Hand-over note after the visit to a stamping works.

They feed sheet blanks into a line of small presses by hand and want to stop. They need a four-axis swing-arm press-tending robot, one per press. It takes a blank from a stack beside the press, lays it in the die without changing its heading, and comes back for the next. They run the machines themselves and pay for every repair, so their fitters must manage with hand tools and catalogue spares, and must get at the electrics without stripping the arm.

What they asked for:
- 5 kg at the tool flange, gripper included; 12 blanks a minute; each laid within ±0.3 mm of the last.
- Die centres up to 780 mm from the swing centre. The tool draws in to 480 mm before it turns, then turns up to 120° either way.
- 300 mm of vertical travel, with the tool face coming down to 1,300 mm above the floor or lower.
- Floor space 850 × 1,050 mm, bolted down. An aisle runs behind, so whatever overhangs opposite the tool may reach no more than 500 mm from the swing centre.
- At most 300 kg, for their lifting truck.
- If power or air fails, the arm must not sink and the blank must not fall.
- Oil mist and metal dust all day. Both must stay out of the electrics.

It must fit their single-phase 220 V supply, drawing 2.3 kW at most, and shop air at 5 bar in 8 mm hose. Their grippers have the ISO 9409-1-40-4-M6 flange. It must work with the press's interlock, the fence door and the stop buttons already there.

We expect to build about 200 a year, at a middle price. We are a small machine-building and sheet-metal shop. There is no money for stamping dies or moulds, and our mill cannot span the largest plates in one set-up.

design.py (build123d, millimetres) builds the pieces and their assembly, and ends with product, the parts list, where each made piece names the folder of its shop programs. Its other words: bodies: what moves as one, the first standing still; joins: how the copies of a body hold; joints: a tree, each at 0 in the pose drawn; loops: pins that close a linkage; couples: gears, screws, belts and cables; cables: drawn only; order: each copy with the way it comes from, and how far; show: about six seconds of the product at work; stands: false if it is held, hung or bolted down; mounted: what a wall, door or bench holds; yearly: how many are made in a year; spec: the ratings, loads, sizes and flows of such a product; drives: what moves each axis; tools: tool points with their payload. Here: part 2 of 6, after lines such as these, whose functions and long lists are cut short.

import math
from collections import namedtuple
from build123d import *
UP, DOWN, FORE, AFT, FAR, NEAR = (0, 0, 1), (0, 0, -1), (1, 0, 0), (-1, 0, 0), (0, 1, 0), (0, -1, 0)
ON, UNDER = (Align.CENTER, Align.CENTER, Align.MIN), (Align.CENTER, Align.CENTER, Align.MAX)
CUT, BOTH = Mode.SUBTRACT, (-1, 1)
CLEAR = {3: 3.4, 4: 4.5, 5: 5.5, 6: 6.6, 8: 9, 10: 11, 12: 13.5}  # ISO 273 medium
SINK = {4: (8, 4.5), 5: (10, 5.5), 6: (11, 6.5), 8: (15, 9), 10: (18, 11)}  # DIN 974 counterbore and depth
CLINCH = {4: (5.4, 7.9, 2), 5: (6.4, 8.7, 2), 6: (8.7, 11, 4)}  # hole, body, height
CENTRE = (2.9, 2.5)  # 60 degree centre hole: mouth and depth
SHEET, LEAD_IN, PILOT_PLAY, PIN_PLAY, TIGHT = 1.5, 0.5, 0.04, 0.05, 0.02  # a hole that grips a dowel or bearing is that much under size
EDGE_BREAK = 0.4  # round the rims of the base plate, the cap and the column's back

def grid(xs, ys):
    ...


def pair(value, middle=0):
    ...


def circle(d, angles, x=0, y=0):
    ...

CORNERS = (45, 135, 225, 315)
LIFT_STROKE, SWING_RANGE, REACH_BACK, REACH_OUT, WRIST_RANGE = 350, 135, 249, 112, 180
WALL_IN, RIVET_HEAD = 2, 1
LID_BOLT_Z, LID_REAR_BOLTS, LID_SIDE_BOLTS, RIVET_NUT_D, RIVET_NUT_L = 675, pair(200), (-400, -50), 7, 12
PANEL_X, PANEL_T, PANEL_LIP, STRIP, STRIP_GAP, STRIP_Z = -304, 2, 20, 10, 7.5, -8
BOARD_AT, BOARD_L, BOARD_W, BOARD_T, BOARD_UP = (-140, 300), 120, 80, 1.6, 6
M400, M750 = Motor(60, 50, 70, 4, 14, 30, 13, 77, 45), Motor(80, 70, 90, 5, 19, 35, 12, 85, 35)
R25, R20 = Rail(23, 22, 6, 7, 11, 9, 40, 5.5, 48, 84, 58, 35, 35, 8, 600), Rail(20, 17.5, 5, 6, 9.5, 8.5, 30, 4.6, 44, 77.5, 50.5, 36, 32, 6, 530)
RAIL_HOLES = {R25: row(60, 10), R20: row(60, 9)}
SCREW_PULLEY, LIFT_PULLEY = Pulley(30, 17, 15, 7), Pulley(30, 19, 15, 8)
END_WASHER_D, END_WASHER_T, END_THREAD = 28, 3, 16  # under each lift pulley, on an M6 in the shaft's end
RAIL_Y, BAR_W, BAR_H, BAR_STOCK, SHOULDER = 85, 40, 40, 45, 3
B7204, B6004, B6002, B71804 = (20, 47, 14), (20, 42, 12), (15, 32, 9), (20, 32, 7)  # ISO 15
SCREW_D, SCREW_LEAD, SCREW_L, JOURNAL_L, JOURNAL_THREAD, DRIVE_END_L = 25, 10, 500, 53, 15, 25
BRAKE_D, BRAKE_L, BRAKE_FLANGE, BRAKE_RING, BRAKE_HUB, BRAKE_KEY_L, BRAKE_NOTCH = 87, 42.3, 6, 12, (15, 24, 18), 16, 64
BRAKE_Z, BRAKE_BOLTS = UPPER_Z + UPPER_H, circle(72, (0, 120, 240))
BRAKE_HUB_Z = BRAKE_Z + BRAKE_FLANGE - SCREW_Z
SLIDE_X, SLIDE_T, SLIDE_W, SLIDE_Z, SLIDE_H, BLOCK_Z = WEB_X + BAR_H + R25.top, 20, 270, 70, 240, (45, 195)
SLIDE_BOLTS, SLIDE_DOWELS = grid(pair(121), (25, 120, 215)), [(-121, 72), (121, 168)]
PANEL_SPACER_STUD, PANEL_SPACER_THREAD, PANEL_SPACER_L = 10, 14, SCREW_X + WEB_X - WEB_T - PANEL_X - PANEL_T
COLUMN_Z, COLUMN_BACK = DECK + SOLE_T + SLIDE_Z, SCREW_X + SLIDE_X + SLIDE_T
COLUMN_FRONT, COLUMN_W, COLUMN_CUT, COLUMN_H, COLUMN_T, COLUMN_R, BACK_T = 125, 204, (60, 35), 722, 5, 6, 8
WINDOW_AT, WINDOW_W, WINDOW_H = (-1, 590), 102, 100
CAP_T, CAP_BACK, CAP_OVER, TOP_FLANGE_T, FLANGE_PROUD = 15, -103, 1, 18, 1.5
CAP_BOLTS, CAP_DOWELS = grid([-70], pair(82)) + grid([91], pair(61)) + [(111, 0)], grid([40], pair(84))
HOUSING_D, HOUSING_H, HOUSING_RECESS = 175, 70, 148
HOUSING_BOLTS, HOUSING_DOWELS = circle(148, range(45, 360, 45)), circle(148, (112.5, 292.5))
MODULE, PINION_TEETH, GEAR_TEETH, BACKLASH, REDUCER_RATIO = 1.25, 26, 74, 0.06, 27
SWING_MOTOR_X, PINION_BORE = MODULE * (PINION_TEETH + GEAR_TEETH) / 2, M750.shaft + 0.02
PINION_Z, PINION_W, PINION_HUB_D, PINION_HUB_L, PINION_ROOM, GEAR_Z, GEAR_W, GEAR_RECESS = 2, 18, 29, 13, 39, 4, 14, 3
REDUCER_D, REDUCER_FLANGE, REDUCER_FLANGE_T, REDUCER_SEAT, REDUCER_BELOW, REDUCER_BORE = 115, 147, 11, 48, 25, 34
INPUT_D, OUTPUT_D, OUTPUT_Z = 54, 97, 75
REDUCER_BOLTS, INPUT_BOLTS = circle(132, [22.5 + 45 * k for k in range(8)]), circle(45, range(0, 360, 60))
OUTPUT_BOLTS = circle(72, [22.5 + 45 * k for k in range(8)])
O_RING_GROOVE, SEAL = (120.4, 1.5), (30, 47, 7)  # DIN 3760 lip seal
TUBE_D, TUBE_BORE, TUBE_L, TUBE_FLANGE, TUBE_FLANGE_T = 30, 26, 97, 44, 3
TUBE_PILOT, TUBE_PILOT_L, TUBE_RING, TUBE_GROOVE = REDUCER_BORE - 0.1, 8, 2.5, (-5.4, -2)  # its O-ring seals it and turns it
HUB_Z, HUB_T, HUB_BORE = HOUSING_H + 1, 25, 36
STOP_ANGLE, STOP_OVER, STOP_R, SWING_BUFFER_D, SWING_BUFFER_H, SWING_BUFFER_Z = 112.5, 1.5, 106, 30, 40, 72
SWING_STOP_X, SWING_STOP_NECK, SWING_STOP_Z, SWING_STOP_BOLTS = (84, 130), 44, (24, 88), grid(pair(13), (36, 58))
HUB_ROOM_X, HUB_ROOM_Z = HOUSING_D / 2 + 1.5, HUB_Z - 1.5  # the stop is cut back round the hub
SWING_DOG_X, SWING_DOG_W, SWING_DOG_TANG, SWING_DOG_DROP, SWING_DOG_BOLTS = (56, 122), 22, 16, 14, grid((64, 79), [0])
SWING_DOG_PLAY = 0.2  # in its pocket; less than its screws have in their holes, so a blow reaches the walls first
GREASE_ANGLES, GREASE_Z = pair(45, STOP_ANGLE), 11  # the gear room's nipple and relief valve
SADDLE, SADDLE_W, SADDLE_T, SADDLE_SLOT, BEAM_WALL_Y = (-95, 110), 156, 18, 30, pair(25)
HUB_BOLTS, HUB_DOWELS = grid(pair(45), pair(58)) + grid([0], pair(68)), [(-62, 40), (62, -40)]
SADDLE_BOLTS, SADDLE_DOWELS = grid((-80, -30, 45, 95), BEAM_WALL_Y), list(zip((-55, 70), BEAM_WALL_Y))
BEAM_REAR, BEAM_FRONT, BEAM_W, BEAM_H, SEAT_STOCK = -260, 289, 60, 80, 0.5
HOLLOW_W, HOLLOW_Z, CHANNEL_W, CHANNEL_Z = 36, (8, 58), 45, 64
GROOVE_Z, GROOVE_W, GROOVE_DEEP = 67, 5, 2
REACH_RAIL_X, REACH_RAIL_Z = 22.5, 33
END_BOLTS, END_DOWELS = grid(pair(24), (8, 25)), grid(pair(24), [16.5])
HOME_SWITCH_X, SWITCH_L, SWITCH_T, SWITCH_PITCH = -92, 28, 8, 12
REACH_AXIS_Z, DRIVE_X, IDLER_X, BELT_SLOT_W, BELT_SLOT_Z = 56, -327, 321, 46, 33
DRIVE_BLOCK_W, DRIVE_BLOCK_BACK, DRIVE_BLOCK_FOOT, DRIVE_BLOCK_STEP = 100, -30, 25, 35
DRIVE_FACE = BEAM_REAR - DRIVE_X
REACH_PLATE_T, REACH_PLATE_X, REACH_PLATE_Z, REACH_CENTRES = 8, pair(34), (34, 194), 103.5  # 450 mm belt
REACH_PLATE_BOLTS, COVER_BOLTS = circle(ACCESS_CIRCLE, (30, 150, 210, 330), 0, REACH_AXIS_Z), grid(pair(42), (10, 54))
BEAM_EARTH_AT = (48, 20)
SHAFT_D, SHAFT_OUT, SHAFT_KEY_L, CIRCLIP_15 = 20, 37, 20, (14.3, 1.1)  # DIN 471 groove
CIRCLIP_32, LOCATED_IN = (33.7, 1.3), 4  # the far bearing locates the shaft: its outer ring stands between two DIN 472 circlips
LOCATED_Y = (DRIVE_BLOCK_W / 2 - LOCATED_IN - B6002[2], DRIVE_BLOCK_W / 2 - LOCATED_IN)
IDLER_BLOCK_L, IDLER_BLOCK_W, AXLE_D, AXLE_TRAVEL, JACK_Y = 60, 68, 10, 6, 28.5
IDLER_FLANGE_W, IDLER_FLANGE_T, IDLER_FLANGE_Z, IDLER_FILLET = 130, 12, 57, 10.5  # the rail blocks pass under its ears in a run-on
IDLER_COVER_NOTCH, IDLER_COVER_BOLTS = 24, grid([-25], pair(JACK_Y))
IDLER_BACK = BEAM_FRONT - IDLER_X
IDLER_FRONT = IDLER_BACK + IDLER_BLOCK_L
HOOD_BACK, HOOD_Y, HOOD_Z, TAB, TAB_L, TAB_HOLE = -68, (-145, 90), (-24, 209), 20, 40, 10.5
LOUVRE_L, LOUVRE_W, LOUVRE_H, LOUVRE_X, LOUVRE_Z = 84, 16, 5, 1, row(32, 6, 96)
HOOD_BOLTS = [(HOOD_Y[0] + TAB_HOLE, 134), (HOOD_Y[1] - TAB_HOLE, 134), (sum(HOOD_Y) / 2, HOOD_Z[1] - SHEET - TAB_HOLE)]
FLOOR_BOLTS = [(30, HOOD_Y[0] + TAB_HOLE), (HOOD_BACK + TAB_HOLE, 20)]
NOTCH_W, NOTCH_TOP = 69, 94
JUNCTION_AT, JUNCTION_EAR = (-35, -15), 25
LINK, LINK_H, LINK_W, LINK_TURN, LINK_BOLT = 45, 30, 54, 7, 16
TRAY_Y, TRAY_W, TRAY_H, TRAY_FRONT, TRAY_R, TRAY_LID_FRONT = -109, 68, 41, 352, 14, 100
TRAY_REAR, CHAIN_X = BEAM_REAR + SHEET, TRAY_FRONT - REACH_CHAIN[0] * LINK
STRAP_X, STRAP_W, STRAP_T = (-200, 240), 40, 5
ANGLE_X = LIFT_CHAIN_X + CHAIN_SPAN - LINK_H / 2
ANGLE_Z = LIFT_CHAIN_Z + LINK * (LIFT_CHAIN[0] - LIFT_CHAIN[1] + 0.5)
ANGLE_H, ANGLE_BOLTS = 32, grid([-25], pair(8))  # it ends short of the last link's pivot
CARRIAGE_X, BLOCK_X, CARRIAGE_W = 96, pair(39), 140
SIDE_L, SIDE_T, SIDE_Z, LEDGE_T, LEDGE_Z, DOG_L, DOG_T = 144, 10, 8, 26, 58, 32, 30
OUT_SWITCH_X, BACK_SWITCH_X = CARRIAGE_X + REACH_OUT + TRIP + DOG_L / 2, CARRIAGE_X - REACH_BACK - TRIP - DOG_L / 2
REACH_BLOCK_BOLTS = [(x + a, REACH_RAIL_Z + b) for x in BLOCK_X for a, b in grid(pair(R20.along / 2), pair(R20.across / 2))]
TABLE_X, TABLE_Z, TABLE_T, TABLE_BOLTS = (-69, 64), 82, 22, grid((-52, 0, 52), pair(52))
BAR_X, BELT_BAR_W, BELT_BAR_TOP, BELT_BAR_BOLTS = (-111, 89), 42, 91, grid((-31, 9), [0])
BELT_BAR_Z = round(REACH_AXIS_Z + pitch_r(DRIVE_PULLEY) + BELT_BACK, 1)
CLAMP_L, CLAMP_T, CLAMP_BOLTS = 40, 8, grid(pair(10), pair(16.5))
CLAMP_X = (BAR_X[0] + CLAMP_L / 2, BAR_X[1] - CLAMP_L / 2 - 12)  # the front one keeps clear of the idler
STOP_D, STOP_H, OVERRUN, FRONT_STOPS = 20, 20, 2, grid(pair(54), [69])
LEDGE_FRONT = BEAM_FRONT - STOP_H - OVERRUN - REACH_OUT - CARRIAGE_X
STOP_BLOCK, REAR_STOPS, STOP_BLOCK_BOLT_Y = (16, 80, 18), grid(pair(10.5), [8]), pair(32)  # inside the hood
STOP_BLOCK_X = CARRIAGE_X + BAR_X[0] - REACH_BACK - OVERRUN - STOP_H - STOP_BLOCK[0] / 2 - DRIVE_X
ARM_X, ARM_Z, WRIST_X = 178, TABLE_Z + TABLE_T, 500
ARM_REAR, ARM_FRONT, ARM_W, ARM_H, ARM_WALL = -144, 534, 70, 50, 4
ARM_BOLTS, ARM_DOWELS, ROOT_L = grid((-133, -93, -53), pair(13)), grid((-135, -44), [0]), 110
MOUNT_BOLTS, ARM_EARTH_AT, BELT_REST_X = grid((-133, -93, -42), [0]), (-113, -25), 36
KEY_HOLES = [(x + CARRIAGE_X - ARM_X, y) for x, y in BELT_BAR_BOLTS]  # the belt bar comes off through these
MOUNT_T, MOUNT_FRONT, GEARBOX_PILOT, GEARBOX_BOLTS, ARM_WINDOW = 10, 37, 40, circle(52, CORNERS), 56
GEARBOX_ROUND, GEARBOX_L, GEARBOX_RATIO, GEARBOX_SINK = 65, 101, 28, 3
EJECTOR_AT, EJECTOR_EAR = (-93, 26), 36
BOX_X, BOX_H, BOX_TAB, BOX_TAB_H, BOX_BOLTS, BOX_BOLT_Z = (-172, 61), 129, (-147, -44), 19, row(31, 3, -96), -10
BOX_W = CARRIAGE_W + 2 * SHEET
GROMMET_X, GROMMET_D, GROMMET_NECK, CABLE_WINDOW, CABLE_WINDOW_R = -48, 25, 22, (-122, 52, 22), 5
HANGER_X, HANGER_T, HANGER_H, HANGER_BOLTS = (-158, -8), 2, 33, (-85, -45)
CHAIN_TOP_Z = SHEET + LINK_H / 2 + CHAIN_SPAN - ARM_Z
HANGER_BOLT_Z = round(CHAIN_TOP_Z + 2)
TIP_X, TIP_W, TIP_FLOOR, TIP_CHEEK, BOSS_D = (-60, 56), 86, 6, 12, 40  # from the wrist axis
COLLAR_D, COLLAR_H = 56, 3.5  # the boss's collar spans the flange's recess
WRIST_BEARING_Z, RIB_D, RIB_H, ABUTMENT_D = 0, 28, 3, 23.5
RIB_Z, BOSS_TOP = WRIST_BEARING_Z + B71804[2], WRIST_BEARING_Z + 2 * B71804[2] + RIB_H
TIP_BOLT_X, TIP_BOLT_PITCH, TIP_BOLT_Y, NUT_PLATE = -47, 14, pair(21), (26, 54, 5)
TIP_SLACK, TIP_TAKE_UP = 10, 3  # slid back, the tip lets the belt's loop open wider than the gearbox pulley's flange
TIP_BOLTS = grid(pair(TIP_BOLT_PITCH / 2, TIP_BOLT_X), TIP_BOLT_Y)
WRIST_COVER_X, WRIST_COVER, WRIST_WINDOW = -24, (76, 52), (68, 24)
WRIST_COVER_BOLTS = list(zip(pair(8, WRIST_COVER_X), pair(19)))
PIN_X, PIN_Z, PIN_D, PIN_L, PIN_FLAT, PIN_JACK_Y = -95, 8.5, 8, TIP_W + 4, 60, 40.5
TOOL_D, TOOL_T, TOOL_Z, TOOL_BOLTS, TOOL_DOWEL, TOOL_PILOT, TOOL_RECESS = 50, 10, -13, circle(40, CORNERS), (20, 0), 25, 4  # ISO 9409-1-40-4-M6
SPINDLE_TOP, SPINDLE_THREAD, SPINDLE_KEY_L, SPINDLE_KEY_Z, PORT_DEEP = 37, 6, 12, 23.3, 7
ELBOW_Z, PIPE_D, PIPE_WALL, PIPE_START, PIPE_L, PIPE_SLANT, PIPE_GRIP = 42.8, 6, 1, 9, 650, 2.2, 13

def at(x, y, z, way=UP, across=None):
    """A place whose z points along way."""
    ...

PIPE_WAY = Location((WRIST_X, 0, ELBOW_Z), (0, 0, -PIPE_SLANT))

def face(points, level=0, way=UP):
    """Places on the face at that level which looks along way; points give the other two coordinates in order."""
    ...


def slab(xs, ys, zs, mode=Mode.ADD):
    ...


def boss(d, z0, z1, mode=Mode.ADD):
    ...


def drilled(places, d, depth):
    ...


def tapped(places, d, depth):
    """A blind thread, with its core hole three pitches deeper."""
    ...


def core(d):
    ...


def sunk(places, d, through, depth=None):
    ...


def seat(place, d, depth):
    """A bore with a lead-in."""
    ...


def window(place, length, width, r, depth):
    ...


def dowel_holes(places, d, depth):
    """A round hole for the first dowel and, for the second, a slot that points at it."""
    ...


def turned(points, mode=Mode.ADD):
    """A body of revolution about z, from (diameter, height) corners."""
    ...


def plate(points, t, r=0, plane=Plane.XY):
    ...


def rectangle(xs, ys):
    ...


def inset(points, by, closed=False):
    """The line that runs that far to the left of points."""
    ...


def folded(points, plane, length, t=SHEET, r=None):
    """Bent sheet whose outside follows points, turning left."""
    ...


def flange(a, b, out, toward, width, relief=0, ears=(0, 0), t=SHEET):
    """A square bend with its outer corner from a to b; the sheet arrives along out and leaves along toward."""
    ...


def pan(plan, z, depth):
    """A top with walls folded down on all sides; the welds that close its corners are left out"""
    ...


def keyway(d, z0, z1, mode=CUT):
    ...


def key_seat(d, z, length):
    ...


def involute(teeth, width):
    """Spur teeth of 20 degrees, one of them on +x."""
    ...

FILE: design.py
# Column and swing drive
def column_plan(back):
    half, (dx, dy) = COLUMN_W / 2, COLUMN_CUT
    return [(back, -half), (COLUMN_FRONT - dx, -half), (COLUMN_FRONT, dy - half), (COLUMN_FRONT, half - dy), (COLUMN_FRONT - dx, half), (back, half)]


COLUMN_ANGLE_BOLTS = [(ANGLE_X + x, ANGLE_Z - COLUMN_Z + z) for x, z in ANGLE_BOLTS]


def make_column_shell():
    with BuildPart() as part:
        folded(column_plan(COLUMN_BACK + BACK_T), Plane.XY, COLUMN_H - FLANGE_PROUD, COLUMN_T, COLUMN_R)
        window(face([WINDOW_AT], -COLUMN_W / 2, NEAR)[0], WINDOW_W, WINDOW_H, 4, COLUMN_T)
        drilled(face(COLUMN_ANGLE_BOLTS, -COLUMN_W / 2, NEAR), 5, COLUMN_T)
    return part.part


def make_column_back(chamfers=True):
    right = [(SLIDE_W / 2, 0), (SLIDE_W / 2, SLIDE_H), (COLUMN_W / 2, SLIDE_H), (COLUMN_W / 2, COLUMN_H - FLANGE_PROUD)]
    with BuildPart() as part:
        plate(right + [(-y, z) for y, z in right[::-1]], BACK_T, plane=Plane.YZ)
        if chamfers:
            chamfer(part.edges().group_by(Axis.X)[0], EDGE_BREAK)
        window(at(0, 0, SLIDE_H / 2, AFT), 120, 160, 20, BACK_T)
        drilled(face(SLIDE_BOLTS, 0, AFT), CLEAR[10], BACK_T)
        dowel_holes(face(SLIDE_DOWELS, 0, AFT), 8, BACK_T)
    return part.part


def make_column_top_flange():
    with BuildPart() as part:
        with BuildSketch() as outline:
            Polygon(*inset(column_plan(COLUMN_BACK + BACK_T), COLUMN_T), align=None)
            fillet(outline.vertices(), COLUMN_R + 1)
            Circle(70, mode=CUT)
            with Locations((SWING_MOTOR_X - 10, 0)):
                RectangleRounded(M750.frame + 23, M750.frame + 4, 3, mode=CUT)
        extrude(amount=-TOP_FLANGE_T)
        drilled(face(CAP_BOLTS), 8, TOP_FLANGE_T)
        drilled(face(CAP_DOWELS), 8 - TIGHT, TOP_FLANGE_T)
    return part.part


def make_cap(chamfers=True):
    with BuildPart() as part:
        plate(inset(column_plan(CAP_BACK), -CAP_OVER), -CAP_T, 4)
        if chamfers:
            chamfer(part.edges().filter_by(Plane.XY), EDGE_BREAK)
        sunk(face(CAP_BOLTS), 8, CAP_T, 8)
        dowel_holes(face(CAP_DOWELS, -CAP_T, DOWN), 8, 9)
        # Under the swing housing
        sunk(face(HOUSING_BOLTS, -CAP_T, DOWN), 8, CAP_T, 8.5)
        drilled(face(HOUSING_DOWELS), 8 - TIGHT, CAP_T)
        seat(Pos(0, 0, 0), SEAL[1], SEAL[2] + 0.5)
        boss(TUBE_D + 2, 0, -CAP_T, CUT)
        seat(at(SWING_MOTOR_X, 0, -CAP_T, DOWN), M750.pilot + PILOT_PLAY, 4)
        drilled(face([(SWING_MOTOR_X, 0)]), PINION_ROOM - 2, CAP_T)
        tapped(face(circle(M750.pcd, CORNERS, SWING_MOTOR_X), -CAP_T, DOWN), M750.screw, 9.5)
    return part.part


def housing_section():
    bore, c, (ring, deep) = REDUCER_D + PILOT_PLAY, LEAD_IN, O_RING_GROOVE
    return [(bore, 0), (HOUSING_D - 2 * c, 0), (HOUSING_D, c), (HOUSING_D, HOUSING_H - c), (HOUSING_D - 2 * c, HOUSING_H),
            (HOUSING_RECESS + 2 * c, HOUSING_H), (HOUSING_RECESS, HOUSING_H - c), (HOUSING_RECESS, REDUCER_SEAT), (ring, REDUCER_SEAT),
            (ring, REDUCER_SEAT - deep), (bore + 2 * c, REDUCER_SEAT - deep), (bore, REDUCER_SEAT - deep - c)]


STOP_SIDE, DOG_SIDE = Rot(0, 0, STOP_ANGLE), Rot(0, 0, STOP_ANGLE + 180)
GREASE_PORTS = [Rot(0, 0, angle) * at(HOUSING_D / 2, 0, GREASE_Z, FORE) for angle in GREASE_ANGLES]
BUFFER_LEAN = 180 - SWING_RANGE - STOP_OVER
SWING_BUFFERS = [Rot(0, 0, side * BUFFER_LEAN) * at(STOP_R, -side * (SWING_DOG_W / 2 + SWING_BUFFER_H), SWING_BUFFER_Z, (0, side, 0)) for side in BOTH]


def make_swing_housing():
    stop_holes = [STOP_SIDE * place for place in face(SWING_STOP_BOLTS, SWING_STOP_X[0], FORE)]
    with BuildPart() as part:
        turned(housing_section())
        drilled(face([(SWING_MOTOR_X, 0)], 0, DOWN), PINION_ROOM, PINION_Z + PINION_W + 2)
        tapped(face(HOUSING_BOLTS, 0, DOWN), 8, 16)
        dowel_holes(face(HOUSING_DOWELS, 0, DOWN), 8, 14)
        tapped(face(REDUCER_BOLTS, REDUCER_SEAT), 6, 16)
        # On the far side: a flat for the stop, and the grease ways
        with Locations(STOP_SIDE):
            slab((SWING_STOP_X[0], HOUSING_D), pair(HOUSING_D / 2), (SWING_STOP_Z[0], HOUSING_H), CUT)
        tapped(stop_holes[0::2], 10, 14)
        drilled(stop_holes[1::2], 10, 14)
        drilled(GREASE_PORTS, 6, 8)
        drilled(GREASE_PORTS, core(6), (HOUSING_D - REDUCER_D) / 2 + 1)
    return part.part


def make_swing_stop():
    (foot, back), (z0, z1), neck = SWING_STOP_X, SWING_STOP_Z, SWING_STOP_NECK / 2
    slope = math.tan(math.radians(BUFFER_LEAN))
    x, y, _ = (SWING_BUFFERS[1] * Pos(SWING_BUFFER_D / 2 + 2, 0, 0)).position
    right = [(foot, neck), (x - (y - neck) / slope, neck), (x, y), (back, y - (back - x) / slope)]
    with BuildPart() as part:
        with BuildSketch(Plane.XY.offset(z0)) as outline:
            Polygon(*[(a, -b) for a, b in right], *right[::-1], align=None)
            fillet(outline.vertices().group_by(Axis.X)[1], 10.5)
        extrude(amount=z1 - z0)
        slab((foot, HUB_ROOM_X), pair(neck), (HUB_ROOM_Z, z1), CUT)
        sunk(face(SWING_STOP_BOLTS, back, FORE), 10, back - foot)
        tapped(SWING_BUFFERS, 8, 12)
    return part.part


def make_swing_dog():
    with BuildPart() as part:
        slab(SWING_DOG_X, pair(SWING_DOG_W / 2), (0, SWING_DOG_TANG))
        chamfer(part.edges().group_by(Axis.Z)[-1], LEAD_IN)
        slab((HOUSING_D / 2 + 2.5, SWING_DOG_X[1]), pair(SWING_DOG_W / 2), (-SWING_DOG_DROP, 0))
        sunk(face(SWING_DOG_BOLTS, 0, DOWN), 6, SWING_DOG_TANG)
    return part.part


def make_swing_pinion():  # keyed, and held by a set screw; it passes through the cap with its motor
    with BuildPart() as part:
        involute(PINION_TEETH, PINION_W)
        boss(PINION_HUB_D, -PINION_HUB_L, 0)
        seat(at(0, 0, -PINION_HUB_L, DOWN), PINION_BORE, PINION_HUB_L + PINION_W)
        keyway(M750.shaft, -PINION_HUB_L, PINION_W)
        drilled([at(0, -PINION_HUB_D / 2, -PINION_HUB_L / 2, NEAR)], 4, PINION_HUB_D / 2)
    return part.part


def make_swing_gear():
    with BuildPart() as part:
        involute(GEAR_TEETH, GEAR_W)
        boss(REDUCER_BORE, 0, GEAR_W, CUT)
        seat(Pos(0, 0, GEAR_W), INPUT_D + PILOT_PLAY, GEAR_RECESS)
        drilled(face(INPUT_BOLTS, 0, DOWN), CLEAR[4], GEAR_W)
        drilled(face(INPUT_BOLTS, 0, DOWN), 7.5, 4)
    return part.part


def hub_section():
    pilot, c, z, room = OUTPUT_D + PILOT_PLAY, LEAD_IN, OUTPUT_Z - HUB_Z, TUBE_FLANGE_T + 0.2
    return [(pilot + 2 * c, 0), (HOUSING_D - 2 * c, 0), (HOUSING_D, c), (HOUSING_D, HUB_T - c), (HOUSING_D - 2 * c, HUB_T), (HUB_BORE + 8, HUB_T),
            (HUB_BORE, HUB_T - 4), (HUB_BORE, z + room), (TUBE_FLANGE + 0.4, z + room), (TUBE_FLANGE + 0.4, z), (pilot, z), (pilot, c)]


def make_swing_hub():
    with BuildPart() as part:
        turned(hub_section())
        sunk(face(OUTPUT_BOLTS, HUB_T), 6, HUB_T, 9)
        tapped(face(HUB_BOLTS, HUB_T), 8, 17)
        drilled(face(HUB_DOWELS, HUB_T), 8 - TIGHT, 12)
        # The walls of this pocket take the dog's blow
        window(DOG_SIDE * at(HOUSING_D / 2, 0, 0, DOWN), HOUSING_D - 2 * (SWING_DOG_X[0] - 5), SWING_DOG_W + SWING_DOG_PLAY, 5, SWING_DOG_TANG)
        drilled([DOG_SIDE * place for place in face(SWING_DOG_BOLTS, HUB_T)], 6, HUB_T)
    return part.part


def tube_section():
    c = LEAD_IN
    return [(TUBE_BORE, -TUBE_L), (TUBE_D - 2 * c, -TUBE_L), (TUBE_D, 3 * c - TUBE_L), (TUBE_D, -TUBE_PILOT_L), (TUBE_PILOT - 2 * c, -TUBE_PILOT_L),
            (TUBE_PILOT, c - TUBE_PILOT_L), (TUBE_PILOT, 0), (TUBE_FLANGE, 0), (TUBE_FLANGE, TUBE_FLANGE_T), (TUBE_BORE + 4, TUBE_FLANGE_T),
            (TUBE_BORE, TUBE_FLANGE_T - 2)]


def make_cable_tube():
    with BuildPart() as part:
        turned(tube_section())
        turned(rectangle((TUBE_D, TUBE_FLANGE), TUBE_GROOVE), CUT)
    return part.part


def make_saddle():
    with BuildPart() as part:
        plate(rectangle(SADDLE, pair(SADDLE_W / 2)), -SADDLE_T, 10)
        window(Pos(SADDLE[0], 0, 0), 2 * (HUB_BORE / 2 + 4 - SADDLE[0]), SADDLE_SLOT, SADDLE_SLOT / 2, SADDLE_T)  # cable way
        sunk(face(HUB_BOLTS), 8, SADDLE_T)
        sunk(face(SADDLE_BOLTS, -SADDLE_T, DOWN), 6, SADDLE_T)
        dowel_holes(face(HUB_DOWELS[::-1]), 8, SADDLE_T)
        dowel_holes(face(SADDLE_DOWELS), 6, SADDLE_T)
    return part.part


# Beam and reach drive
def beam_section(stock=0):
    """Outline and hollow of the extrusion; stock is what the rail seats carry before they are milled."""
    half, ledge, rail_top = BEAM_W / 2, REACH_RAIL_Z - R20.w / 2, REACH_RAIL_Z + R20.w / 2 + 2
    rail_seat = [(half + SHOULDER, ledge + stock), (half + stock, ledge + stock)] + [(half + stock, rail_top), (half, rail_top)] * bool(stock)
    low, high = pair(GROOVE_W / 2, GROOVE_Z)
    right = [(half + SHOULDER, 0), *rail_seat, (half, low), (half - GROOVE_DEEP, low), (half - GROOVE_DEEP, high), (half, high),
             (half, BEAM_H), (CHANNEL_W / 2, BEAM_H), (CHANNEL_W / 2, CHANNEL_Z)]
    return right + [(-y, z) for y, z in right[::-1]], rectangle(pair(HOLLOW_W / 2), HOLLOW_Z)


REACH_RAIL_BOLTS = grid([REACH_RAIL_X + x for x in RAIL_HOLES[R20]], [REACH_RAIL_Z])
REACH_SWITCH_AT = ((HOME_SWITCH_X, -1), (OUT_SWITCH_X, -1), (BACK_SWITCH_X, 1))


def make_beam():
    outline, hollow = beam_section()
    groove_wall = (BEAM_W - CHANNEL_W) / 2 - GROOVE_DEEP
    with BuildPart() as part:
        with BuildSketch(Plane.YZ.offset(BEAM_REAR)):
            Polygon(*outline, align=None)
            Polygon(*hollow, align=None, mode=CUT)
        extrude(amount=BEAM_FRONT - BEAM_REAR)
        for side, way in ((-1, NEAR), (1, FAR)):
            drilled(face(REACH_RAIL_BOLTS, side * BEAM_W / 2, way), R20.screw, (BEAM_W - HOLLOW_W) / 2)
        for x, side in REACH_SWITCH_AT:
            drilled(face(grid(pair(SWITCH_PITCH / 2, x), [GROOVE_Z]), side * (BEAM_W / 2 - GROOVE_DEEP), (0, side, 0)), 3, groove_wall)
        tapped(face(SADDLE_BOLTS, 0, DOWN), 6, 15)
        tapped(face(grid(STRAP_X, BEAM_WALL_Y), 0, DOWN), 5, 13)
        drilled(face(SADDLE_DOWELS, 0, DOWN), 6 - TIGHT, 12)
        tapped(face(END_BOLTS, BEAM_REAR, AFT) + face(END_BOLTS, BEAM_FRONT, FORE), 6, 16)
        dowels = face(END_DOWELS, BEAM_REAR, AFT) + face(END_DOWELS, BEAM_FRONT, FORE)
        drilled(dowels, 5 - TIGHT, 9)
        with Locations(*[place * Pos(0, 0, -9) for place in dowels]):
            Cone(0, 2.4, 1.4, align=UNDER, mode=CUT)  # the drill's point
    return part.part


BORE_CIRCLIPS = [at(0, y, REACH_AXIS_Z, way) for y, way in zip(LOCATED_Y, (NEAR, FAR))]


def make_drive_block():
    half, foot = DRIVE_BLOCK_W / 2, DRIVE_FACE - DRIVE_BLOCK_FOOT
    with BuildPart() as part:
        slab((DRIVE_BLOCK_BACK, DRIVE_FACE), pair(half), (DRIVE_BLOCK_STEP, BEAM_H))
        slab((foot, DRIVE_FACE), pair(half), (0, BEAM_H))
        window(Pos(DRIVE_FACE, 0, BEAM_H), 2 * (DRIVE_FACE - DRIVE_BLOCK_BACK - 6), BELT_SLOT_W, 9, BEAM_H - BELT_SLOT_Z)
        seat(at(0, -half, REACH_AXIS_Z, NEAR), B6002[1] - TIGHT, half)
        seat(at(0, half, REACH_AXIS_Z, FAR), B6002[1] - TIGHT, half)
        with Locations(*BORE_CIRCLIPS):
            boss(CIRCLIP_32[0], 0, CIRCLIP_32[1], CUT)
        drilled(face(END_BOLTS, DRIVE_FACE, FORE), CLEAR[6], DRIVE_BLOCK_FOOT)
        dowel_holes(face(END_DOWELS, DRIVE_FACE, FORE), 5, 6)
        tapped(face(COVER_BOLTS, DRIVE_FACE, FORE) + face([BEAM_EARTH_AT], -half, NEAR), 4, 10)
        tapped(face(REACH_PLATE_BOLTS, -half, NEAR), 5, 14)
        tapped(face(grid([STOP_BLOCK_X], STOP_BLOCK_BOLT_Y), BEAM_H), 6, 16)
    return part.part


def make_stop_block():  # bridges the belt and carries the rear buffers
    length, width, height = STOP_BLOCK
    with BuildPart() as part:
        slab(pair(length / 2), pair(width / 2), (0, height))
        sunk(face(grid([0], STOP_BLOCK_BOLT_Y), height), 6, height)
        drilled(face(REAR_STOPS, length / 2, FORE), 6, length)
    return part.part


SHAFT_KEY_Z = (0, DRIVE_BLOCK_W / 2 + SHAFT_OUT - SHAFT_KEY_L / 2 - 4)


def shaft_section():
    d, c, half, (groove, wide) = B6002[0], LEAD_IN, DRIVE_BLOCK_W / 2, CIRCLIP_15
    shoulder, end, tail, (back, clip) = half - B6002[2], half + SHAFT_OUT, -half, [-y for y in LOCATED_Y]
    return [(0, tail), (d - 2 * c, tail), (d, tail + c), (d, clip - wide), (groove, clip - wide), (groove, clip), (d, clip), (d, back),
            (SHAFT_D - 2 * c, back), (SHAFT_D, back + c), (SHAFT_D, shoulder - c), (SHAFT_D - 2 * c, shoulder), (d, shoulder), (d, end - c),
            (d - 2 * c, end), (CENTRE[0], end), (0, end - CENTRE[1])]


def make_drive_shaft():
    with BuildPart() as part:
        turned(shaft_section())
        key_seat(SHAFT_D, SHAFT_KEY_Z[0], SHAFT_KEY_L)
        key_seat(B6002[0], SHAFT_KEY_Z[1], SHAFT_KEY_L)
    return part.part


def make_reach_motor_plate():
    motor_z = REACH_AXIS_Z + REACH_CENTRES
    with BuildPart() as part:
        plate(rectangle(REACH_PLATE_X, REACH_PLATE_Z), REACH_PLATE_T, 5, Plane.XZ)
        seat(at(0, 0, motor_z, FAR), M400.pilot + PILOT_PLAY, REACH_PLATE_T)
        drilled(face(circle(M400.pcd, CORNERS, 0, motor_z), 0, FAR), M400.screw, REACH_PLATE_T)
        drilled(face([(0, REACH_AXIS_Z)], 0, FAR), 27, REACH_PLATE_T)
        for place in face(REACH_PLATE_BOLTS, 0, FAR):  # slots for the belt's tension
            window(place, CLEAR[5], CLEAR[5] + 4, CLEAR[5] / 2, REACH_PLATE_T)
    return part.part


IDLER_SINK = 27


def make_idler_block():
    back, half = IDLER_BACK, IDLER_BLOCK_W / 2
    with BuildPart() as part:
        slab((back, IDLER_FRONT), pair(half), (0, IDLER_FLANGE_Z))
        with BuildSketch(Plane.XY.offset(IDLER_FLANGE_Z)) as outline:
            Polygon(*rectangle((back, IDLER_FRONT), pair(half)), align=None)
            Polygon(*rectangle((back, back + IDLER_FLANGE_T), pair(IDLER_FLANGE_W / 2)), align=None)
            fillet(outline.vertices().group_by(Axis.X)[1].sort_by(Axis.Y)[1:3], IDLER_FILLET)
        extrude(amount=BEAM_H - IDLER_FLANGE_Z)
        drilled(face(FRONT_STOPS, back, AFT), 6, IDLER_FLANGE_T)
        dowel_holes(face(END_DOWELS, back, AFT), 5, 6)
        window(Pos(back, 0, BEAM_H), 2 * (IDLER_BLOCK_L - 4), BELT_SLOT_W, 9, BEAM_H - BELT_SLOT_Z)
        window(at(0, -half, REACH_AXIS_Z, NEAR), AXLE_D + AXLE_TRAVEL, AXLE_D + 0.1, AXLE_D / 2 + 0.05, IDLER_BLOCK_W)
        sunk(face(END_BOLTS, IDLER_FRONT, FORE), 6, IDLER_BLOCK_L, IDLER_SINK)
        sunk(face(grid(pair(JACK_Y), [REACH_AXIS_Z]), IDLER_FRONT, FORE), 4, IDLER_FRONT)
        tapped(face(IDLER_COVER_BOLTS, BEAM_H), 4, 8)
    return part.part


def pin(d, length, jack_y):
    """A pin along z with a thread across each end for a jack screw."""
    c, half = LEAD_IN, length / 2
    turned([(0, -half), (d - 2 * c, -half), (d, c - half), (d, half - c), (d - 2 * c, half), (0, half)])
    drilled(face(grid([0], pair(jack_y)), d / 2, FORE), 4, d)


def make_idler_axle():
    with BuildPart() as part:
        pin(AXLE_D - PIN_PLAY, IDLER_BLOCK_W, JACK_Y)
    return part.part


def make_idler_cover():
    with BuildPart() as part:
        plate(rectangle((IDLER_BACK, IDLER_FRONT), pair(IDLER_BLOCK_W / 2)), SHEET, 2)
        window(Pos(IDLER_BACK, 0, SHEET), 2 * IDLER_COVER_NOTCH, BELT_SLOT_W, 2, SHEET)  # for the belt bar
        drilled(face(IDLER_COVER_BOLTS, SHEET), CLEAR[4], SHEET)
    return part.part


def louvre():
    """One louvre on a face at z = 0, open toward -y."""
    def hood(drop):
        l, w, h = LOUVRE_L / 2, LOUVRE_W / 2, LOUVRE_H
        with BuildPart(mode=Mode.PRIVATE) as wedge:
            plate([(-l, -drop), (l, -drop), (l - h, h - drop), (h - l, h - drop)], -LOUVRE_W, plane=Plane.XZ.offset(w))
            split(bisect_by=Plane((0, w, -drop), z_dir=(0, h, LOUVRE_W)), keep=Keep.BOTTOM)
        return wedge.part
    add(hood(0))
    add(hood(SHEET), mode=CUT)


LOUVRES = [at(LOUVRE_X, y, z, way, across) for y, way, across in zip(HOOD_Y, (NEAR, FAR), (FORE, AFT)) for z in LOUVRE_Z]

def make_hood(louvres=True):
    (y0, y1), z0, z1, r = HOOD_Y, HOOD_Z[0] + SHEET, HOOD_Z[1], 2 * SHEET
    depth, ear = DRIVE_FACE - HOOD_BACK, r - 0.2
    with BuildPart() as part:
        slab((HOOD_BACK, HOOD_BACK + SHEET), (y0 + r, y1 - r), (z0, z1 - r))
        for y, out in ((y0, NEAR), (y1, FAR)):
            flange((HOOD_BACK, y, z0), (HOOD_BACK, y, z1 - r - SHEET), out, FORE, depth, ears=(0, ear))
        flange((HOOD_BACK, y0 + r + SHEET, z1), (HOOD_BACK, y1 - r - SHEET, z1), UP, FORE, depth, ears=(ear, ear))
        for (_, z), y, toward in zip(HOOD_BOLTS, HOOD_Y, (FAR, NEAR)):
            flange(*[(DRIVE_FACE, y, end) for end in pair(TAB_L / 2, z)], FORE, toward, TAB, relief=2)
        flange(*[(end, y0, z0) for end in pair(TAB_L / 2, FLOOR_BOLTS[0][0])], DOWN, FAR, TAB, relief=2)
        flange(*[(HOOD_BACK, end, z0) for end in pair(TAB_L / 2, FLOOR_BOLTS[1][1])], DOWN, FORE, TAB, relief=2)
        drilled(face(HOOD_BOLTS[:2], DRIVE_FACE, FORE) + face(FLOOR_BOLTS, z0, DOWN), CLINCH[4][0], SHEET)
        if louvres:
            with Locations(*LOUVRES):
                louvre()
    return part.part


def make_hood_tab():  # spot-welded under the hood's top, where the brake's punch leaves no room for a tab
    with BuildPart() as part:
        folded([(0, -TAB), (0, 0), (-TAB, 0)], Plane.XZ.offset(-TAB_L / 2), TAB_L)
        drilled(face([(0, -TAB_HOLE)], 0, FORE), CLINCH[4][0], SHEET)
    return part.part


JUNCTION_BOLTS = grid([JUNCTION_AT[0]], pair(JUNCTION_EAR, JUNCTION_AT[1]))
FRAME_WINDOW = at(DRIVE_FACE + SHEET, TRAY_Y, SHEET + LINK_H / 2, FORE)


def make_cover_frame():
    front, z0 = DRIVE_FACE + SHEET, HOOD_Z[0]
    with BuildPart() as part:
        folded([(HOOD_BACK, z0), (front, z0), (front, HOOD_Z[1])], Plane.XZ.offset(-HOOD_Y[1]), HOOD_Y[1] - HOOD_Y[0])
        slab((front - 8, front), pair(NOTCH_W / 2), (z0, NOTCH_TOP), CUT)
        window(FRAME_WINDOW, *CABLE_WINDOW[1:], CABLE_WINDOW_R, SHEET)
        drilled(face(HOOD_BOLTS + COVER_BOLTS, front, FORE) + face(FLOOR_BOLTS, z0, DOWN), 5, SHEET)
        drilled(face(JUNCTION_BOLTS, z0, DOWN), CLINCH[4][0], SHEET)
    return part.part


def make_tray():
    half = TRAY_W / 2
    with BuildPart() as part:
        folded([(-half, TRAY_H), (-half, 0), (half, 0), (half, TRAY_H)], Plane.YZ.offset(TRAY_REAR), TRAY_FRONT - TRAY_REAR)
        fillet(part.edges().filter_by(Axis.Y).group_by(Axis.Z)[-1].group_by(Axis.X)[-1], TRAY_R)
        drilled(face(grid([CHAIN_X + LINK / 2], pair(LINK_BOLT)), SHEET), CLEAR[4], SHEET)
    return part.part


def make_tray_lid():
    with BuildPart() as part:
        plate(rectangle((TRAY_REAR, TRAY_LID_FRONT), pair(TRAY_W / 2)), SHEET)
    return part.part


def make_tray_strap():
    with BuildPart() as part:
        plate(rectangle(pair(STRAP_W / 2), (TRAY_Y, BEAM_W / 2 + SHOULDER)), -STRAP_T, 4)
        drilled(face(grid([0], BEAM_WALL_Y)), CLEAR[5], STRAP_T)
    return part.part


# Carriage
def make_side_plate():
    outer = -CARRIAGE_W / 2
    with BuildPart() as part:
        slab(pair(SIDE_L / 2), (outer, outer + SIDE_T), (SIDE_Z, TABLE_Z))
        slab(pair(SIDE_L / 2), (outer, outer + LEDGE_T), (LEDGE_Z, TABLE_Z))  # the ledge is out of the switches' range
        slab(pair(DOG_L / 2), (outer, outer + DOG_T), (LEDGE_Z, TABLE_Z))  # the dog trips them
        slab((LEDGE_FRONT, SIDE_L / 2), (outer, 0), (IDLER_FLANGE_Z - 1, TABLE_Z), CUT)
        sunk(face(REACH_BLOCK_BOLTS, outer, NEAR), R20.screw, SIDE_T, 5)
        tapped(face([p for p in TABLE_BOLTS if p[1] < 0], TABLE_Z), 6, 16)
    return part.part


def make_far_side_plate():
    near = make_side_plate()
    with BuildPart() as part:
        mirror(near, Plane.XZ)
    return part.part


def make_carriage_plate():
    shift, half = ARM_X - CARRIAGE_X, CARRIAGE_W / 2
    with BuildPart() as part:
        slab(TABLE_X, pair(half), (0, TABLE_T))
        slab(TABLE_X, pair(BELT_BAR_W / 2 + 0.1), (0, BELT_BAR_TOP - TABLE_Z), CUT)
        sunk(face(TABLE_BOLTS + BELT_BAR_BOLTS, TABLE_T), 6, TABLE_T)
        drilled(face([(x + shift, y) for x, y in ARM_BOLTS], TABLE_T), 6, TABLE_T)
        drilled(face([(x + shift, y) for x, y in ARM_DOWELS], TABLE_T), 6 - TIGHT, TABLE_T)
        for side, way in ((-1, NEAR), (1, FAR)):
            tapped(face([(x + shift, TABLE_T + BOX_BOLT_Z) for x in BOX_BOLTS], side * half, way), 4, 8)
    return part.part


BELT_CLAMP_BOLTS = [(x + a, y) for x in CLAMP_X for a, y in CLAMP_BOLTS]


def make_belt_bar():
    t = BELT_BAR_TOP - BELT_BAR_Z
    with BuildPart() as part:
        slab(BAR_X, pair(BELT_BAR_W / 2), (-t, 0))
        drilled(face(BELT_BAR_BOLTS), 6, t)
        drilled(face(BELT_CLAMP_BOLTS), CLEAR[4], t)
        drilled(face(BELT_CLAMP_BOLTS), 7.5, 4.5)
    return part.part


# Arm and wrist
def make_arm():
    with BuildPart() as part:
        with BuildSketch(Plane.YZ.offset(ARM_REAR)):
            with Locations((0, ARM_H / 2)):
                RectangleRounded(ARM_W, ARM_H, ARM_WALL)
                Rectangle(ARM_W - 2 * ARM_WALL, ARM_H - 2 * ARM_WALL, mode=CUT)
        extrude(amount=ARM_FRONT - ARM_REAR)
        drilled(face(ARM_BOLTS, ARM_H), CLEAR[6], ARM_H)
        drilled(face(KEY_HOLES, ARM_H), SINK[6][0], ARM_H)
        drilled(face(MOUNT_BOLTS, ARM_H), CLEAR[6], ARM_WALL)
        dowel_holes(face(ARM_DOWELS, 0, DOWN), 6, ARM_WALL)
        window(Pos(0, 0, ARM_H), ARM_WINDOW, ARM_WINDOW, 8, ARM_WALL)
        window(Pos(WRIST_X + WRIST_COVER_X, 0, ARM_H), *WRIST_WINDOW, 8, ARM_WALL)
        drilled(face([(WRIST_X + x, y) for x, y in WRIST_COVER_BOLTS], ARM_H), 3, ARM_WALL)
        window(at(ARM_FRONT, 0, 0, DOWN), 2 * (ARM_FRONT - WRIST_X + TIP_SLACK) + COLLAR_D + 1, COLLAR_D + 1, (COLLAR_D + 1) / 2, ARM_WALL)
        for place in face(grid([WRIST_X + TIP_BOLT_X + (TIP_TAKE_UP - TIP_SLACK) / 2], TIP_BOLT_Y), 0, DOWN):
            window(place, CLEAR[5] + TIP_BOLT_PITCH + TIP_SLACK + TIP_TAKE_UP, CLEAR[5], CLEAR[5] / 2, ARM_WALL)
        drilled(face([(WRIST_X + PIN_X, PIN_Z)], -ARM_W / 2, NEAR), PIN_D, ARM_W)
        # A 4 mm rod through these holes keeps the slack belt at its height while the gearbox pulley is lowered into it
        drilled(face([(BELT_REST_X, PIN_Z)], -ARM_W / 2, NEAR), CLEAR[4], ARM_W)
    return part.part


def make_root_block():  # its height is milled to suit each length of tube
    half, height = ARM_W / 2 - ARM_WALL - 0.5, ARM_H - 2 * ARM_WALL - 0.1
    with BuildPart() as part:
        slab((ARM_REAR, ARM_REAR + ROOT_L), pair(half), (0, height))
        chamfer(part.edges().filter_by(Axis.Z).group_by(Axis.X)[-1], 2)
        with Locations(Pos(0, 0, -ARM_WALL) * PIPE_WAY):
            slab((-PIPE_START - PIPE_L, 0), pair(PIPE_D / 2 + 0.1), (-PIPE_D / 2, PIPE_D), CUT)
        tapped(face(MOUNT_BOLTS, height), 6, 14)
        drilled(face(ARM_DOWELS, 0, DOWN), 7, 4)
        drilled(face(ARM_BOLTS, height), CLEAR[6], height)
        drilled(face(KEY_HOLES, height), SINK[6][0], height)
    return part.part


EJECTOR_BOLTS = grid(pair(EJECTOR_EAR, EJECTOR_AT[0]), [EJECTOR_AT[1]])


def make_gearbox_plate():  # it comes off over the heads of the arm's screws
    with BuildPart() as part:
        plate(rectangle((ARM_REAR, MOUNT_FRONT), pair(ARM_W / 2)), MOUNT_T, 4)
        seat(Pos(0, 0, MOUNT_T), GEARBOX_PILOT + PILOT_PLAY, MOUNT_T)
        sunk(face(GEARBOX_BOLTS, 0, DOWN), 5, MOUNT_T, GEARBOX_SINK)
        drilled(face(MOUNT_BOLTS, MOUNT_T), CLEAR[6], MOUNT_T)
        drilled(face(KEY_HOLES + ARM_BOLTS, MOUNT_T), SINK[6][0], MOUNT_T)
        drilled(face(EJECTOR_BOLTS + [ARM_EARTH_AT], MOUNT_T), 4, MOUNT_T)
    return part.part


def make_tip_block():
    recess = TOOL_Z + TOOL_T + 0.5
    with BuildPart() as part:
        with BuildSketch(Plane.XY.offset(-TIP_FLOOR)) as outline:
            Polygon(*rectangle(TIP_X, pair(TIP_W / 2)), align=None)
            fillet(outline.vertices().group_by(Axis.X)[-1], 6)
        extrude(amount=TIP_FLOOR + TIP_CHEEK)
        slab(TIP_X, pair(ARM_W / 2 + 0.2), (0, TIP_CHEEK), CUT)
        boss(COLLAR_D, 0, COLLAR_H)
        boss(BOSS_D, 0, BOSS_TOP)
        boss(TOOL_D + 1, -TIP_FLOOR, recess, CUT)
        seat(at(0, 0, recess, DOWN), B71804[1] - TIGHT, RIB_Z - recess)
        seat(Pos(0, 0, BOSS_TOP), B71804[1] - TIGHT, B71804[2])
        boss(RIB_D, RIB_Z, RIB_Z + RIB_H, CUT)
        drilled(face(TIP_BOLTS), CLEAR[5], TIP_FLOOR)
    return part.part


def wrist_spacer_section():
    bore, c = B71804[0] + 0.1, 0.2
    return [(bore, 0), (ABUTMENT_D, 0), (ABUTMENT_D, RIB_H - c), (ABUTMENT_D - 2 * c, RIB_H), (bore + 2 * c, RIB_H), (bore, RIB_H - c)]


def make_wrist_spacer():  # ground to the measured height of its tip block's rib, which sets the pair's preload
    with BuildPart() as part:
        turned(wrist_spacer_section())
    return part.part


def make_nut_plate():
    length, width, t = NUT_PLATE
    with BuildPart() as part:
        plate(rectangle(pair(length / 2, TIP_BOLT_X), pair(width / 2)), t, 3)
        drilled(face(TIP_BOLTS, t), 5, t)
    return part.part


def make_tension_pin():
    with BuildPart() as part:
        pin(PIN_D - PIN_PLAY, PIN_L, PIN_JACK_Y)
        slab(pair(PIN_D), (0, PIN_D), pair(PIN_FLAT / 2), CUT)  # the belt runs over this flat
    return part.part


def make_wrist_cover():
    with BuildPart() as part:
        plate(rectangle(pair(WRIST_COVER[0] / 2, WRIST_COVER_X), pair(WRIST_COVER[1] / 2)), SHEET, 4)
        drilled(face(WRIST_COVER_BOLTS, SHEET), CLEAR[3], SHEET)
    return part.part


def make_vacuum_pipe():
    with BuildPart() as part:
        boss(PIPE_D, 0, PIPE_L)
        boss(PIPE_D - 2 * PIPE_WALL, 0, PIPE_L, CUT)
    return part.part


VACUUM_PORTS = [Pos(0, 0, SPINDLE_TOP), at(0, 0, TOOL_Z + TOOL_RECESS, DOWN)]


def spindle_section():
    d, c, under, thread = B71804[0], LEAD_IN, TOOL_Z + TOOL_T, SPINDLE_TOP - SPINDLE_THREAD
    return [(core(5), TOOL_Z), (TOOL_D - 2 * c, TOOL_Z), (TOOL_D, TOOL_Z + c), (TOOL_D, under), (ABUTMENT_D, under), (ABUTMENT_D, WRIST_BEARING_Z),
            (d, WRIST_BEARING_Z), (d, thread - 1.5), (d - 1.6, thread - 1.5), (d - 1.6, thread), (d, thread), (d, SPINDLE_TOP - 0.8),
            (d - 1.6, SPINDLE_TOP), (core(5), SPINDLE_TOP)]


def make_wrist_spindle():
    with BuildPart() as part:
        turned(spindle_section())
        drilled([at(0, 0, TOOL_Z, DOWN)], TOOL_PILOT, TOOL_RECESS)
        drilled(VACUUM_PORTS, 5, PORT_DEEP)
        drilled(face(TOOL_BOLTS, TOOL_Z, DOWN), 6, TOOL_T)
        drilled(face([TOOL_DOWEL], TOOL_Z, DOWN), 6, TOOL_T)
        key_seat(B71804[0], SPINDLE_KEY_Z, SPINDLE_KEY_L)
    return part.part


BOX_WINDOW = at(CABLE_WINDOW[0], -BOX_W / 2, HANGER_BOLT_Z - 2, NEAR)


def make_carriage_box():
    half = BOX_W / 2
    with BuildPart() as part:
        pan(rectangle(BOX_X, pair(half)), BOX_H, BOX_H)
        for side, way in ((-1, NEAR), (1, FAR)):
            slab(BOX_TAB, (side * half, side * (half - SHEET)), (-BOX_TAB_H, 0))
            drilled(face(grid(BOX_BOLTS, [BOX_BOLT_Z]), side * half, way), 5, SHEET)
        window(at(BOX_X[1], 0, 0, FORE), ARM_W + 4, 2 * (ARM_H + 2), 4, SHEET)
        window(Pos(0, 0, BOX_H), M400.frame + 3, M400.frame + 3, 3, SHEET)
        drilled(face([(GROMMET_X, 0)], BOX_H), GROMMET_D, SHEET)
        slab((GROMMET_X, 0), pair(GROMMET_NECK / 2), (BOX_H - SHEET, BOX_H), CUT)  # the box lifts off past the motor's plugs
        window(BOX_WINDOW, *CABLE_WINDOW[1:], CABLE_WINDOW_R, SHEET)  # behind the chain
        drilled(face(grid(HANGER_BOLTS, [HANGER_BOLT_Z]), -half, NEAR), CLINCH[4][0], SHEET)
    return part.part


HANGER_Z = CHAIN_TOP_Z - LINK_H / 2 - HANGER_T
HANGER_CHAIN_BOLTS = grid([CHAIN_X + LINK / 2 - ARM_X], pair(LINK_BOLT, TRAY_Y))


def make_chain_hanger():
    inner, outer, z = -BOX_W / 2, TRAY_Y - LINK_W / 2 - 5, HANGER_BOLT_Z - HANGER_Z
    with BuildPart() as part:
        folded([(outer, HANGER_H), (outer, 0), (inner, 0), (inner, HANGER_H)], Plane.YZ.offset(HANGER_X[0]), HANGER_X[1] - HANGER_X[0], HANGER_T)
        slab((HANGER_X[0], CABLE_WINDOW[0] + CABLE_WINDOW[1] / 2 + 3), (inner - 3 * HANGER_T, inner), (0, HANGER_H), CUT)
        drilled(face(grid(HANGER_BOLTS, [z]), inner, FAR), CLEAR[4], HANGER_T)
        drilled(face(grid(HANGER_BOLTS, [z]), outer, NEAR), 8, HANGER_T)  # for the driver
        drilled(face(HANGER_CHAIN_BOLTS, HANGER_T), CLEAR[4], HANGER_T)
    return part.part


# Bought: fasteners, bearings and seals
CAP_HEAD = {3: (5.5, 3, 2.5), 4: (7, 4, 3), 5: (8.5, 5, 4), 6: (10, 6, 5), 8: (13, 8, 6), 10: (16, 10, 8), 12: (18, 12, 10)}  # ISO 4762
BUTTON_HEAD = {3: (5.7, 1.65, 2), 4: (7.6, 2.2, 2.5), 5: (9.5, 2.75, 3), 6: (10.5, 3.3, 4)}  # ISO 7380
INNER_RING = {B7204: 30.5, B6004: 27, B6002: 20.4, B71804: 23.8}
RING_T, RING_L, RING_BARREL, WASHER_T = 0.8, 11, 3.9, 0.9
CIRCLIP_20, LOCK_NUT_D, LOCK_NUT_H, SET_SCREW_L, NIPPLE_THREAD = (19, 1.3), 32, 6, 6, 5.5


def hexagon(across, z0, z1, mode=Mode.ADD, turn=0):
    with BuildSketch(Plane.XY.offset(z0)) as outline:
        RegularPolygon(across / 2, 6, major_radius=False, rotation=turn)
    extrude(outline.sketch, amount=z1 - z0, mode=mode)


def square(side, r, z0, z1):
    plate(rectangle(pair(side / 2), pair(side / 2)), z1 - z0, r, Plane.XY.offset(z0))


def ring(bore, d, z0, z1):
    turned(rectangle((bore, d), (z0, z1)))


def shank(d, length):
    return [(0, -length), (0.76 * d, -length), (d, 0.12 * d - length), (d, 0)]


def make_screw(d, length):
    head, h, key = CAP_HEAD[d]
    with BuildPart() as part:
        turned(shank(d, length) + [(head, 0), (head, 0.9 * h), (head - 0.2 * h, h), (0, h)])
        hexagon(key, 0.45 * h, h, CUT)
    return part.part


def make_button_screw(d, length):
    head, h, key = BUTTON_HEAD[d]
    with BuildPart() as part:
        turned(shank(d, length) + [(head, 0), (head, 0.15 * h), (0.9 * head, 0.45 * h), (0.45 * head, h), (0, h)])
        hexagon(key, 0.4 * h, h, CUT)
    return part.part


def make_set_screw():
    with BuildPart() as part:
        turned(shank(4, SET_SCREW_L) + [(0, 0)])
        hexagon(2, -2.3, 0, CUT)
    return part.part


def make_nut():
    with BuildPart() as part:
        hexagon(7, 0, 3.2)
        boss(4, 0, 3.2, CUT)
    return part.part


def make_clinch_nut(d):
    hole, body, h = CLINCH[d]
    with BuildPart() as part:
        turned([(d, -0.9), (hole, -0.9), (hole, 0), (body, 0), (body, h), (d, h)])
    return part.part


def make_rivet_nut(d):
    with BuildPart() as part:
        turned([(d, -RIVET_NUT_L), (RIVET_NUT_D, -RIVET_NUT_L), (RIVET_NUT_D, 0), (10, 0), (10, RIVET_HEAD), (5.6, RIVET_HEAD), (5.6, -RIVET_NUT_L / 2),
                (d, -RIVET_NUT_L / 2)])
    return part.part


def make_earth_ring():
    with BuildPart() as part:
        ring(4.3, 8, 0, RING_T)
        slab((3, RING_L - 4), pair(1.4), (0, RING_T))
        with Locations(at(RING_L - 5, 0, RING_BARREL / 2, FORE)):
            boss(RING_BARREL, 0, 5)
            boss(RING_BARREL - 2 * RING_T, 0, 5, CUT)
    return part.part


def make_spring_washer():
    with BuildPart() as part:
        ring(4.1, 7.6, 0, WASHER_T)
        slab((0, 4), pair(0.25), (0, WASHER_T), CUT)
    return part.part


def make_end_washer(screw, d, t):
    with BuildPart() as part:
        ring(CLEAR[screw], d, 0, t)
    return part.part


def nipple_head(place):
    """The neck and head of a DIN 71412 grease nipple."""
    with BuildPart(mode=Mode.PRIVATE) as head:
        turned([(0, 0), (6, 0), (4.9, 1.4), (4.9, 2.8), (6.5, 3.8), (6.5, 4.9), (3.2, 7.5), (0, 7.5)])
    add(place * head.part)


def make_grease_nipple():
    with BuildPart() as part:
        turned(shank(6, NIPPLE_THREAD) + [(0, 0)])
        hexagon(7, 0, 3, turn=30)
        nipple_head(Pos(0, 0, 3))
        boss(2.5, -NIPPLE_THREAD, 3, CUT)
    return part.part


def make_relief_valve():
    with BuildPart() as part:
        boss(6, -NIPPLE_THREAD, 9)
        hexagon(8, 0, 5)
    return part.part


STUD_FLANGE_T = 1


def make_earth_stud():
    with BuildPart() as part:
        boss(5.5, 0, STUD_FLANGE_T)
        boss(4, 0, 8)
    return part.part


def make_standoff():
    with BuildPart() as part:
        ring(3, 4.2, 0, PANEL_T + BOARD_UP)
    return part.part


def make_plate_spacer():  # screwed into the upright before the electrical plate comes down
    with BuildPart() as part:
        hexagon(10, 0, PANEL_SPACER_L)
        boss(6, PANEL_SPACER_L, PANEL_SPACER_L + PANEL_SPACER_STUD)
        boss(6, 0, PANEL_SPACER_THREAD, CUT)
    return part.part


def make_dowel(d, length):
    with BuildPart() as part:
        boss(d, 0, length)
        chamfer(part.edges().filter_by(GeomType.CIRCLE), d / 10)
    return part.part


def make_key(width, length):
    with BuildPart() as part:
        with BuildSketch():
            SlotOverall(length, width)
        extrude(amount=width)
    return part.part


def make_circlip(groove):
    d, t = groove[0], groove[1] - 0.1
    with BuildPart() as part:
        ring(d, d + 4, 0, t)
        slab(pair(5), (-d / 2 - 3.6, -d / 2), (0, t))
        slab(pair(1.6), (-d, 0), (0, t), CUT)
        drilled(face(grid(pair(3.3), [-d / 2 - 1.5]), t), 1.7, t)
    return part.part


def make_bore_circlip():
    d, t = CIRCLIP_32[0], CIRCLIP_32[1] - 0.1
    with BuildPart() as part:
        ring(d - 6.4, d, 0, t)
        slab(pair(8.3), (-d / 2, 5.4 - d / 2), (0, t))
        boss(d, 0, t, Mode.INTERSECT)
        slab(pair(3.3), (-d, 0), (0, t), CUT)
        drilled(face(grid(pair(5.8), [3.4 - d / 2]), t), 2.5, t)
    return part.part


def make_lock_nut():
    with BuildPart() as part:
        ring(20, LOCK_NUT_D, 0, LOCK_NUT_H)
        with PolarLocations(LOCK_NUT_D / 2, 4):
            Box(4, 4, LOCK_NUT_H, align=ON, mode=CUT)
    return part.part


def make_inner_ring(size):
    with BuildPart() as part:
        ring(size[0], INNER_RING[size], 0, size[2])
    return part.part


def make_outer_ring(size):
    with BuildPart() as part:
        ring(INNER_RING[size] + 0.6, size[1], 0, size[2])
    return part.part


def make_lip_seal():
    bore, d, h = SEAL
    with BuildPart() as part:
        turned([(bore + 2, 0), (d, 0), (d, h), (d - 3, h), (d - 3, 1.5), (bore + 4, 1.5), (bore + 4, h - 1), (bore + 1.5, h - 1), (bore - 0.4, h - 2.5),
                (bore + 2, 2)])
    return part.part


def make_o_ring(bore, cord):
    with BuildPart() as part:
        Torus((bore + cord) / 2, cord / 2)
    return part.part


def make_buffer(d, h, stud, length):
    with BuildPart() as part:
        turned(shank(stud, length) + [(d, 0), (d, h - 1), (d - 2, h), (0, h)])
    return part.part


# Bought: guides and drives
def make_rail(rail):
    with BuildPart() as part:
        slab(pair(rail.length / 2), pair(rail.w / 2), (0, rail.h))
        for side in BOTH:
            slab(pair(rail.length / 2), pair(2, side * rail.w / 2), (rail.h - 9, rail.h - 4), CUT)
        drilled(face(grid(RAIL_HOLES[rail], [0]), rail.h), rail.hole, rail.h)
        drilled(face(grid(RAIL_HOLES[rail], [0]), rail.h), rail.head, rail.sink)
    return part.part


def block_holes(rail):
    return face(grid(pair(rail.along / 2), pair(rail.across / 2)), rail.top)


def make_rail_block(rail):
    with BuildPart() as part:
        slab(pair(rail.steel / 2), pair(rail.block / 2), (rail.gap, rail.top))
        slab(pair(rail.long / 2), pair(rail.block / 2 - 0.5), (rail.gap, rail.top - 1))  # end caps with wipers
        slab(pair(rail.long / 2), pair(rail.w / 2 + 0.03), (0, rail.h + 0.03), CUT)
        for side in BOTH:
            slab(pair(rail.steel / 2), pair(1.97, side * rail.w / 2), (rail.h - 8.97, rail.h - 4.03))
        drilled(block_holes(rail), rail.screw, rail.deep)
        with Locations(at(rail.long / 2, 0, rail.top - 6, FORE)):
            boss(8, 0, 3)
        nipple_head(at(rail.long / 2 + 3, 0, rail.top - 6, FORE))
    return part.part


def make_ball_screw():
    d, (groove, wide), seat_end, foot = B7204[0], CIRCLIP_20, SCREW_L + B6004[2], -JOURNAL_L - DRIVE_END_L
    stub, clip = BRAKE_HUB[0], BRAKE_HUB_Z + BRAKE_HUB[2]
    with BuildPart() as part:
        turned([(0, foot), (SCREW_PULLEY.bore, foot), (SCREW_PULLEY.bore, -JOURNAL_L), (d, -JOURNAL_L), (d, 0), (SCREW_D, 0), (SCREW_D, SCREW_L), (d, SCREW_L),
                (d, seat_end + 3.5), (d - 1, seat_end + 4), (d - 1, BRAKE_HUB_Z), (stub, BRAKE_HUB_Z), (stub, clip + 3), (stub - 1, clip + 3.5), (0, clip + 3.5)])
        turned(rectangle((groove, d), (seat_end, seat_end + wide)), CUT)
        turned(rectangle((CIRCLIP_15[0], stub), (clip, clip + CIRCLIP_15[1])), CUT)
        key_seat(SCREW_PULLEY.bore, foot + DRIVE_END_L / 2, SHAFT_KEY_L)
        key_seat(stub, BRAKE_HUB_Z + BRAKE_HUB[2] / 2, BRAKE_KEY_L)
        drilled([at(0, 0, foot, DOWN)], 6, END_THREAD)
    return part.part


def make_brake_body():  # flange, armature and coil in their dust ring; the friction disc inside is left undrawn
    with BuildPart() as part:
        boss(BRAKE_D, 0, BRAKE_L)
        chamfer(part.faces().sort_by(Axis.Z)[-1].edges(), 1)
        turned(rectangle((BRAKE_D - 2, BRAKE_D), (BRAKE_FLANGE, BRAKE_FLANGE + BRAKE_RING)), CUT)
        drilled(face(BRAKE_BOLTS, BRAKE_L), CLEAR[4], BRAKE_L)
        boss(BRAKE_HUB[1] + 1, 0, BRAKE_L, CUT)
    return part.part
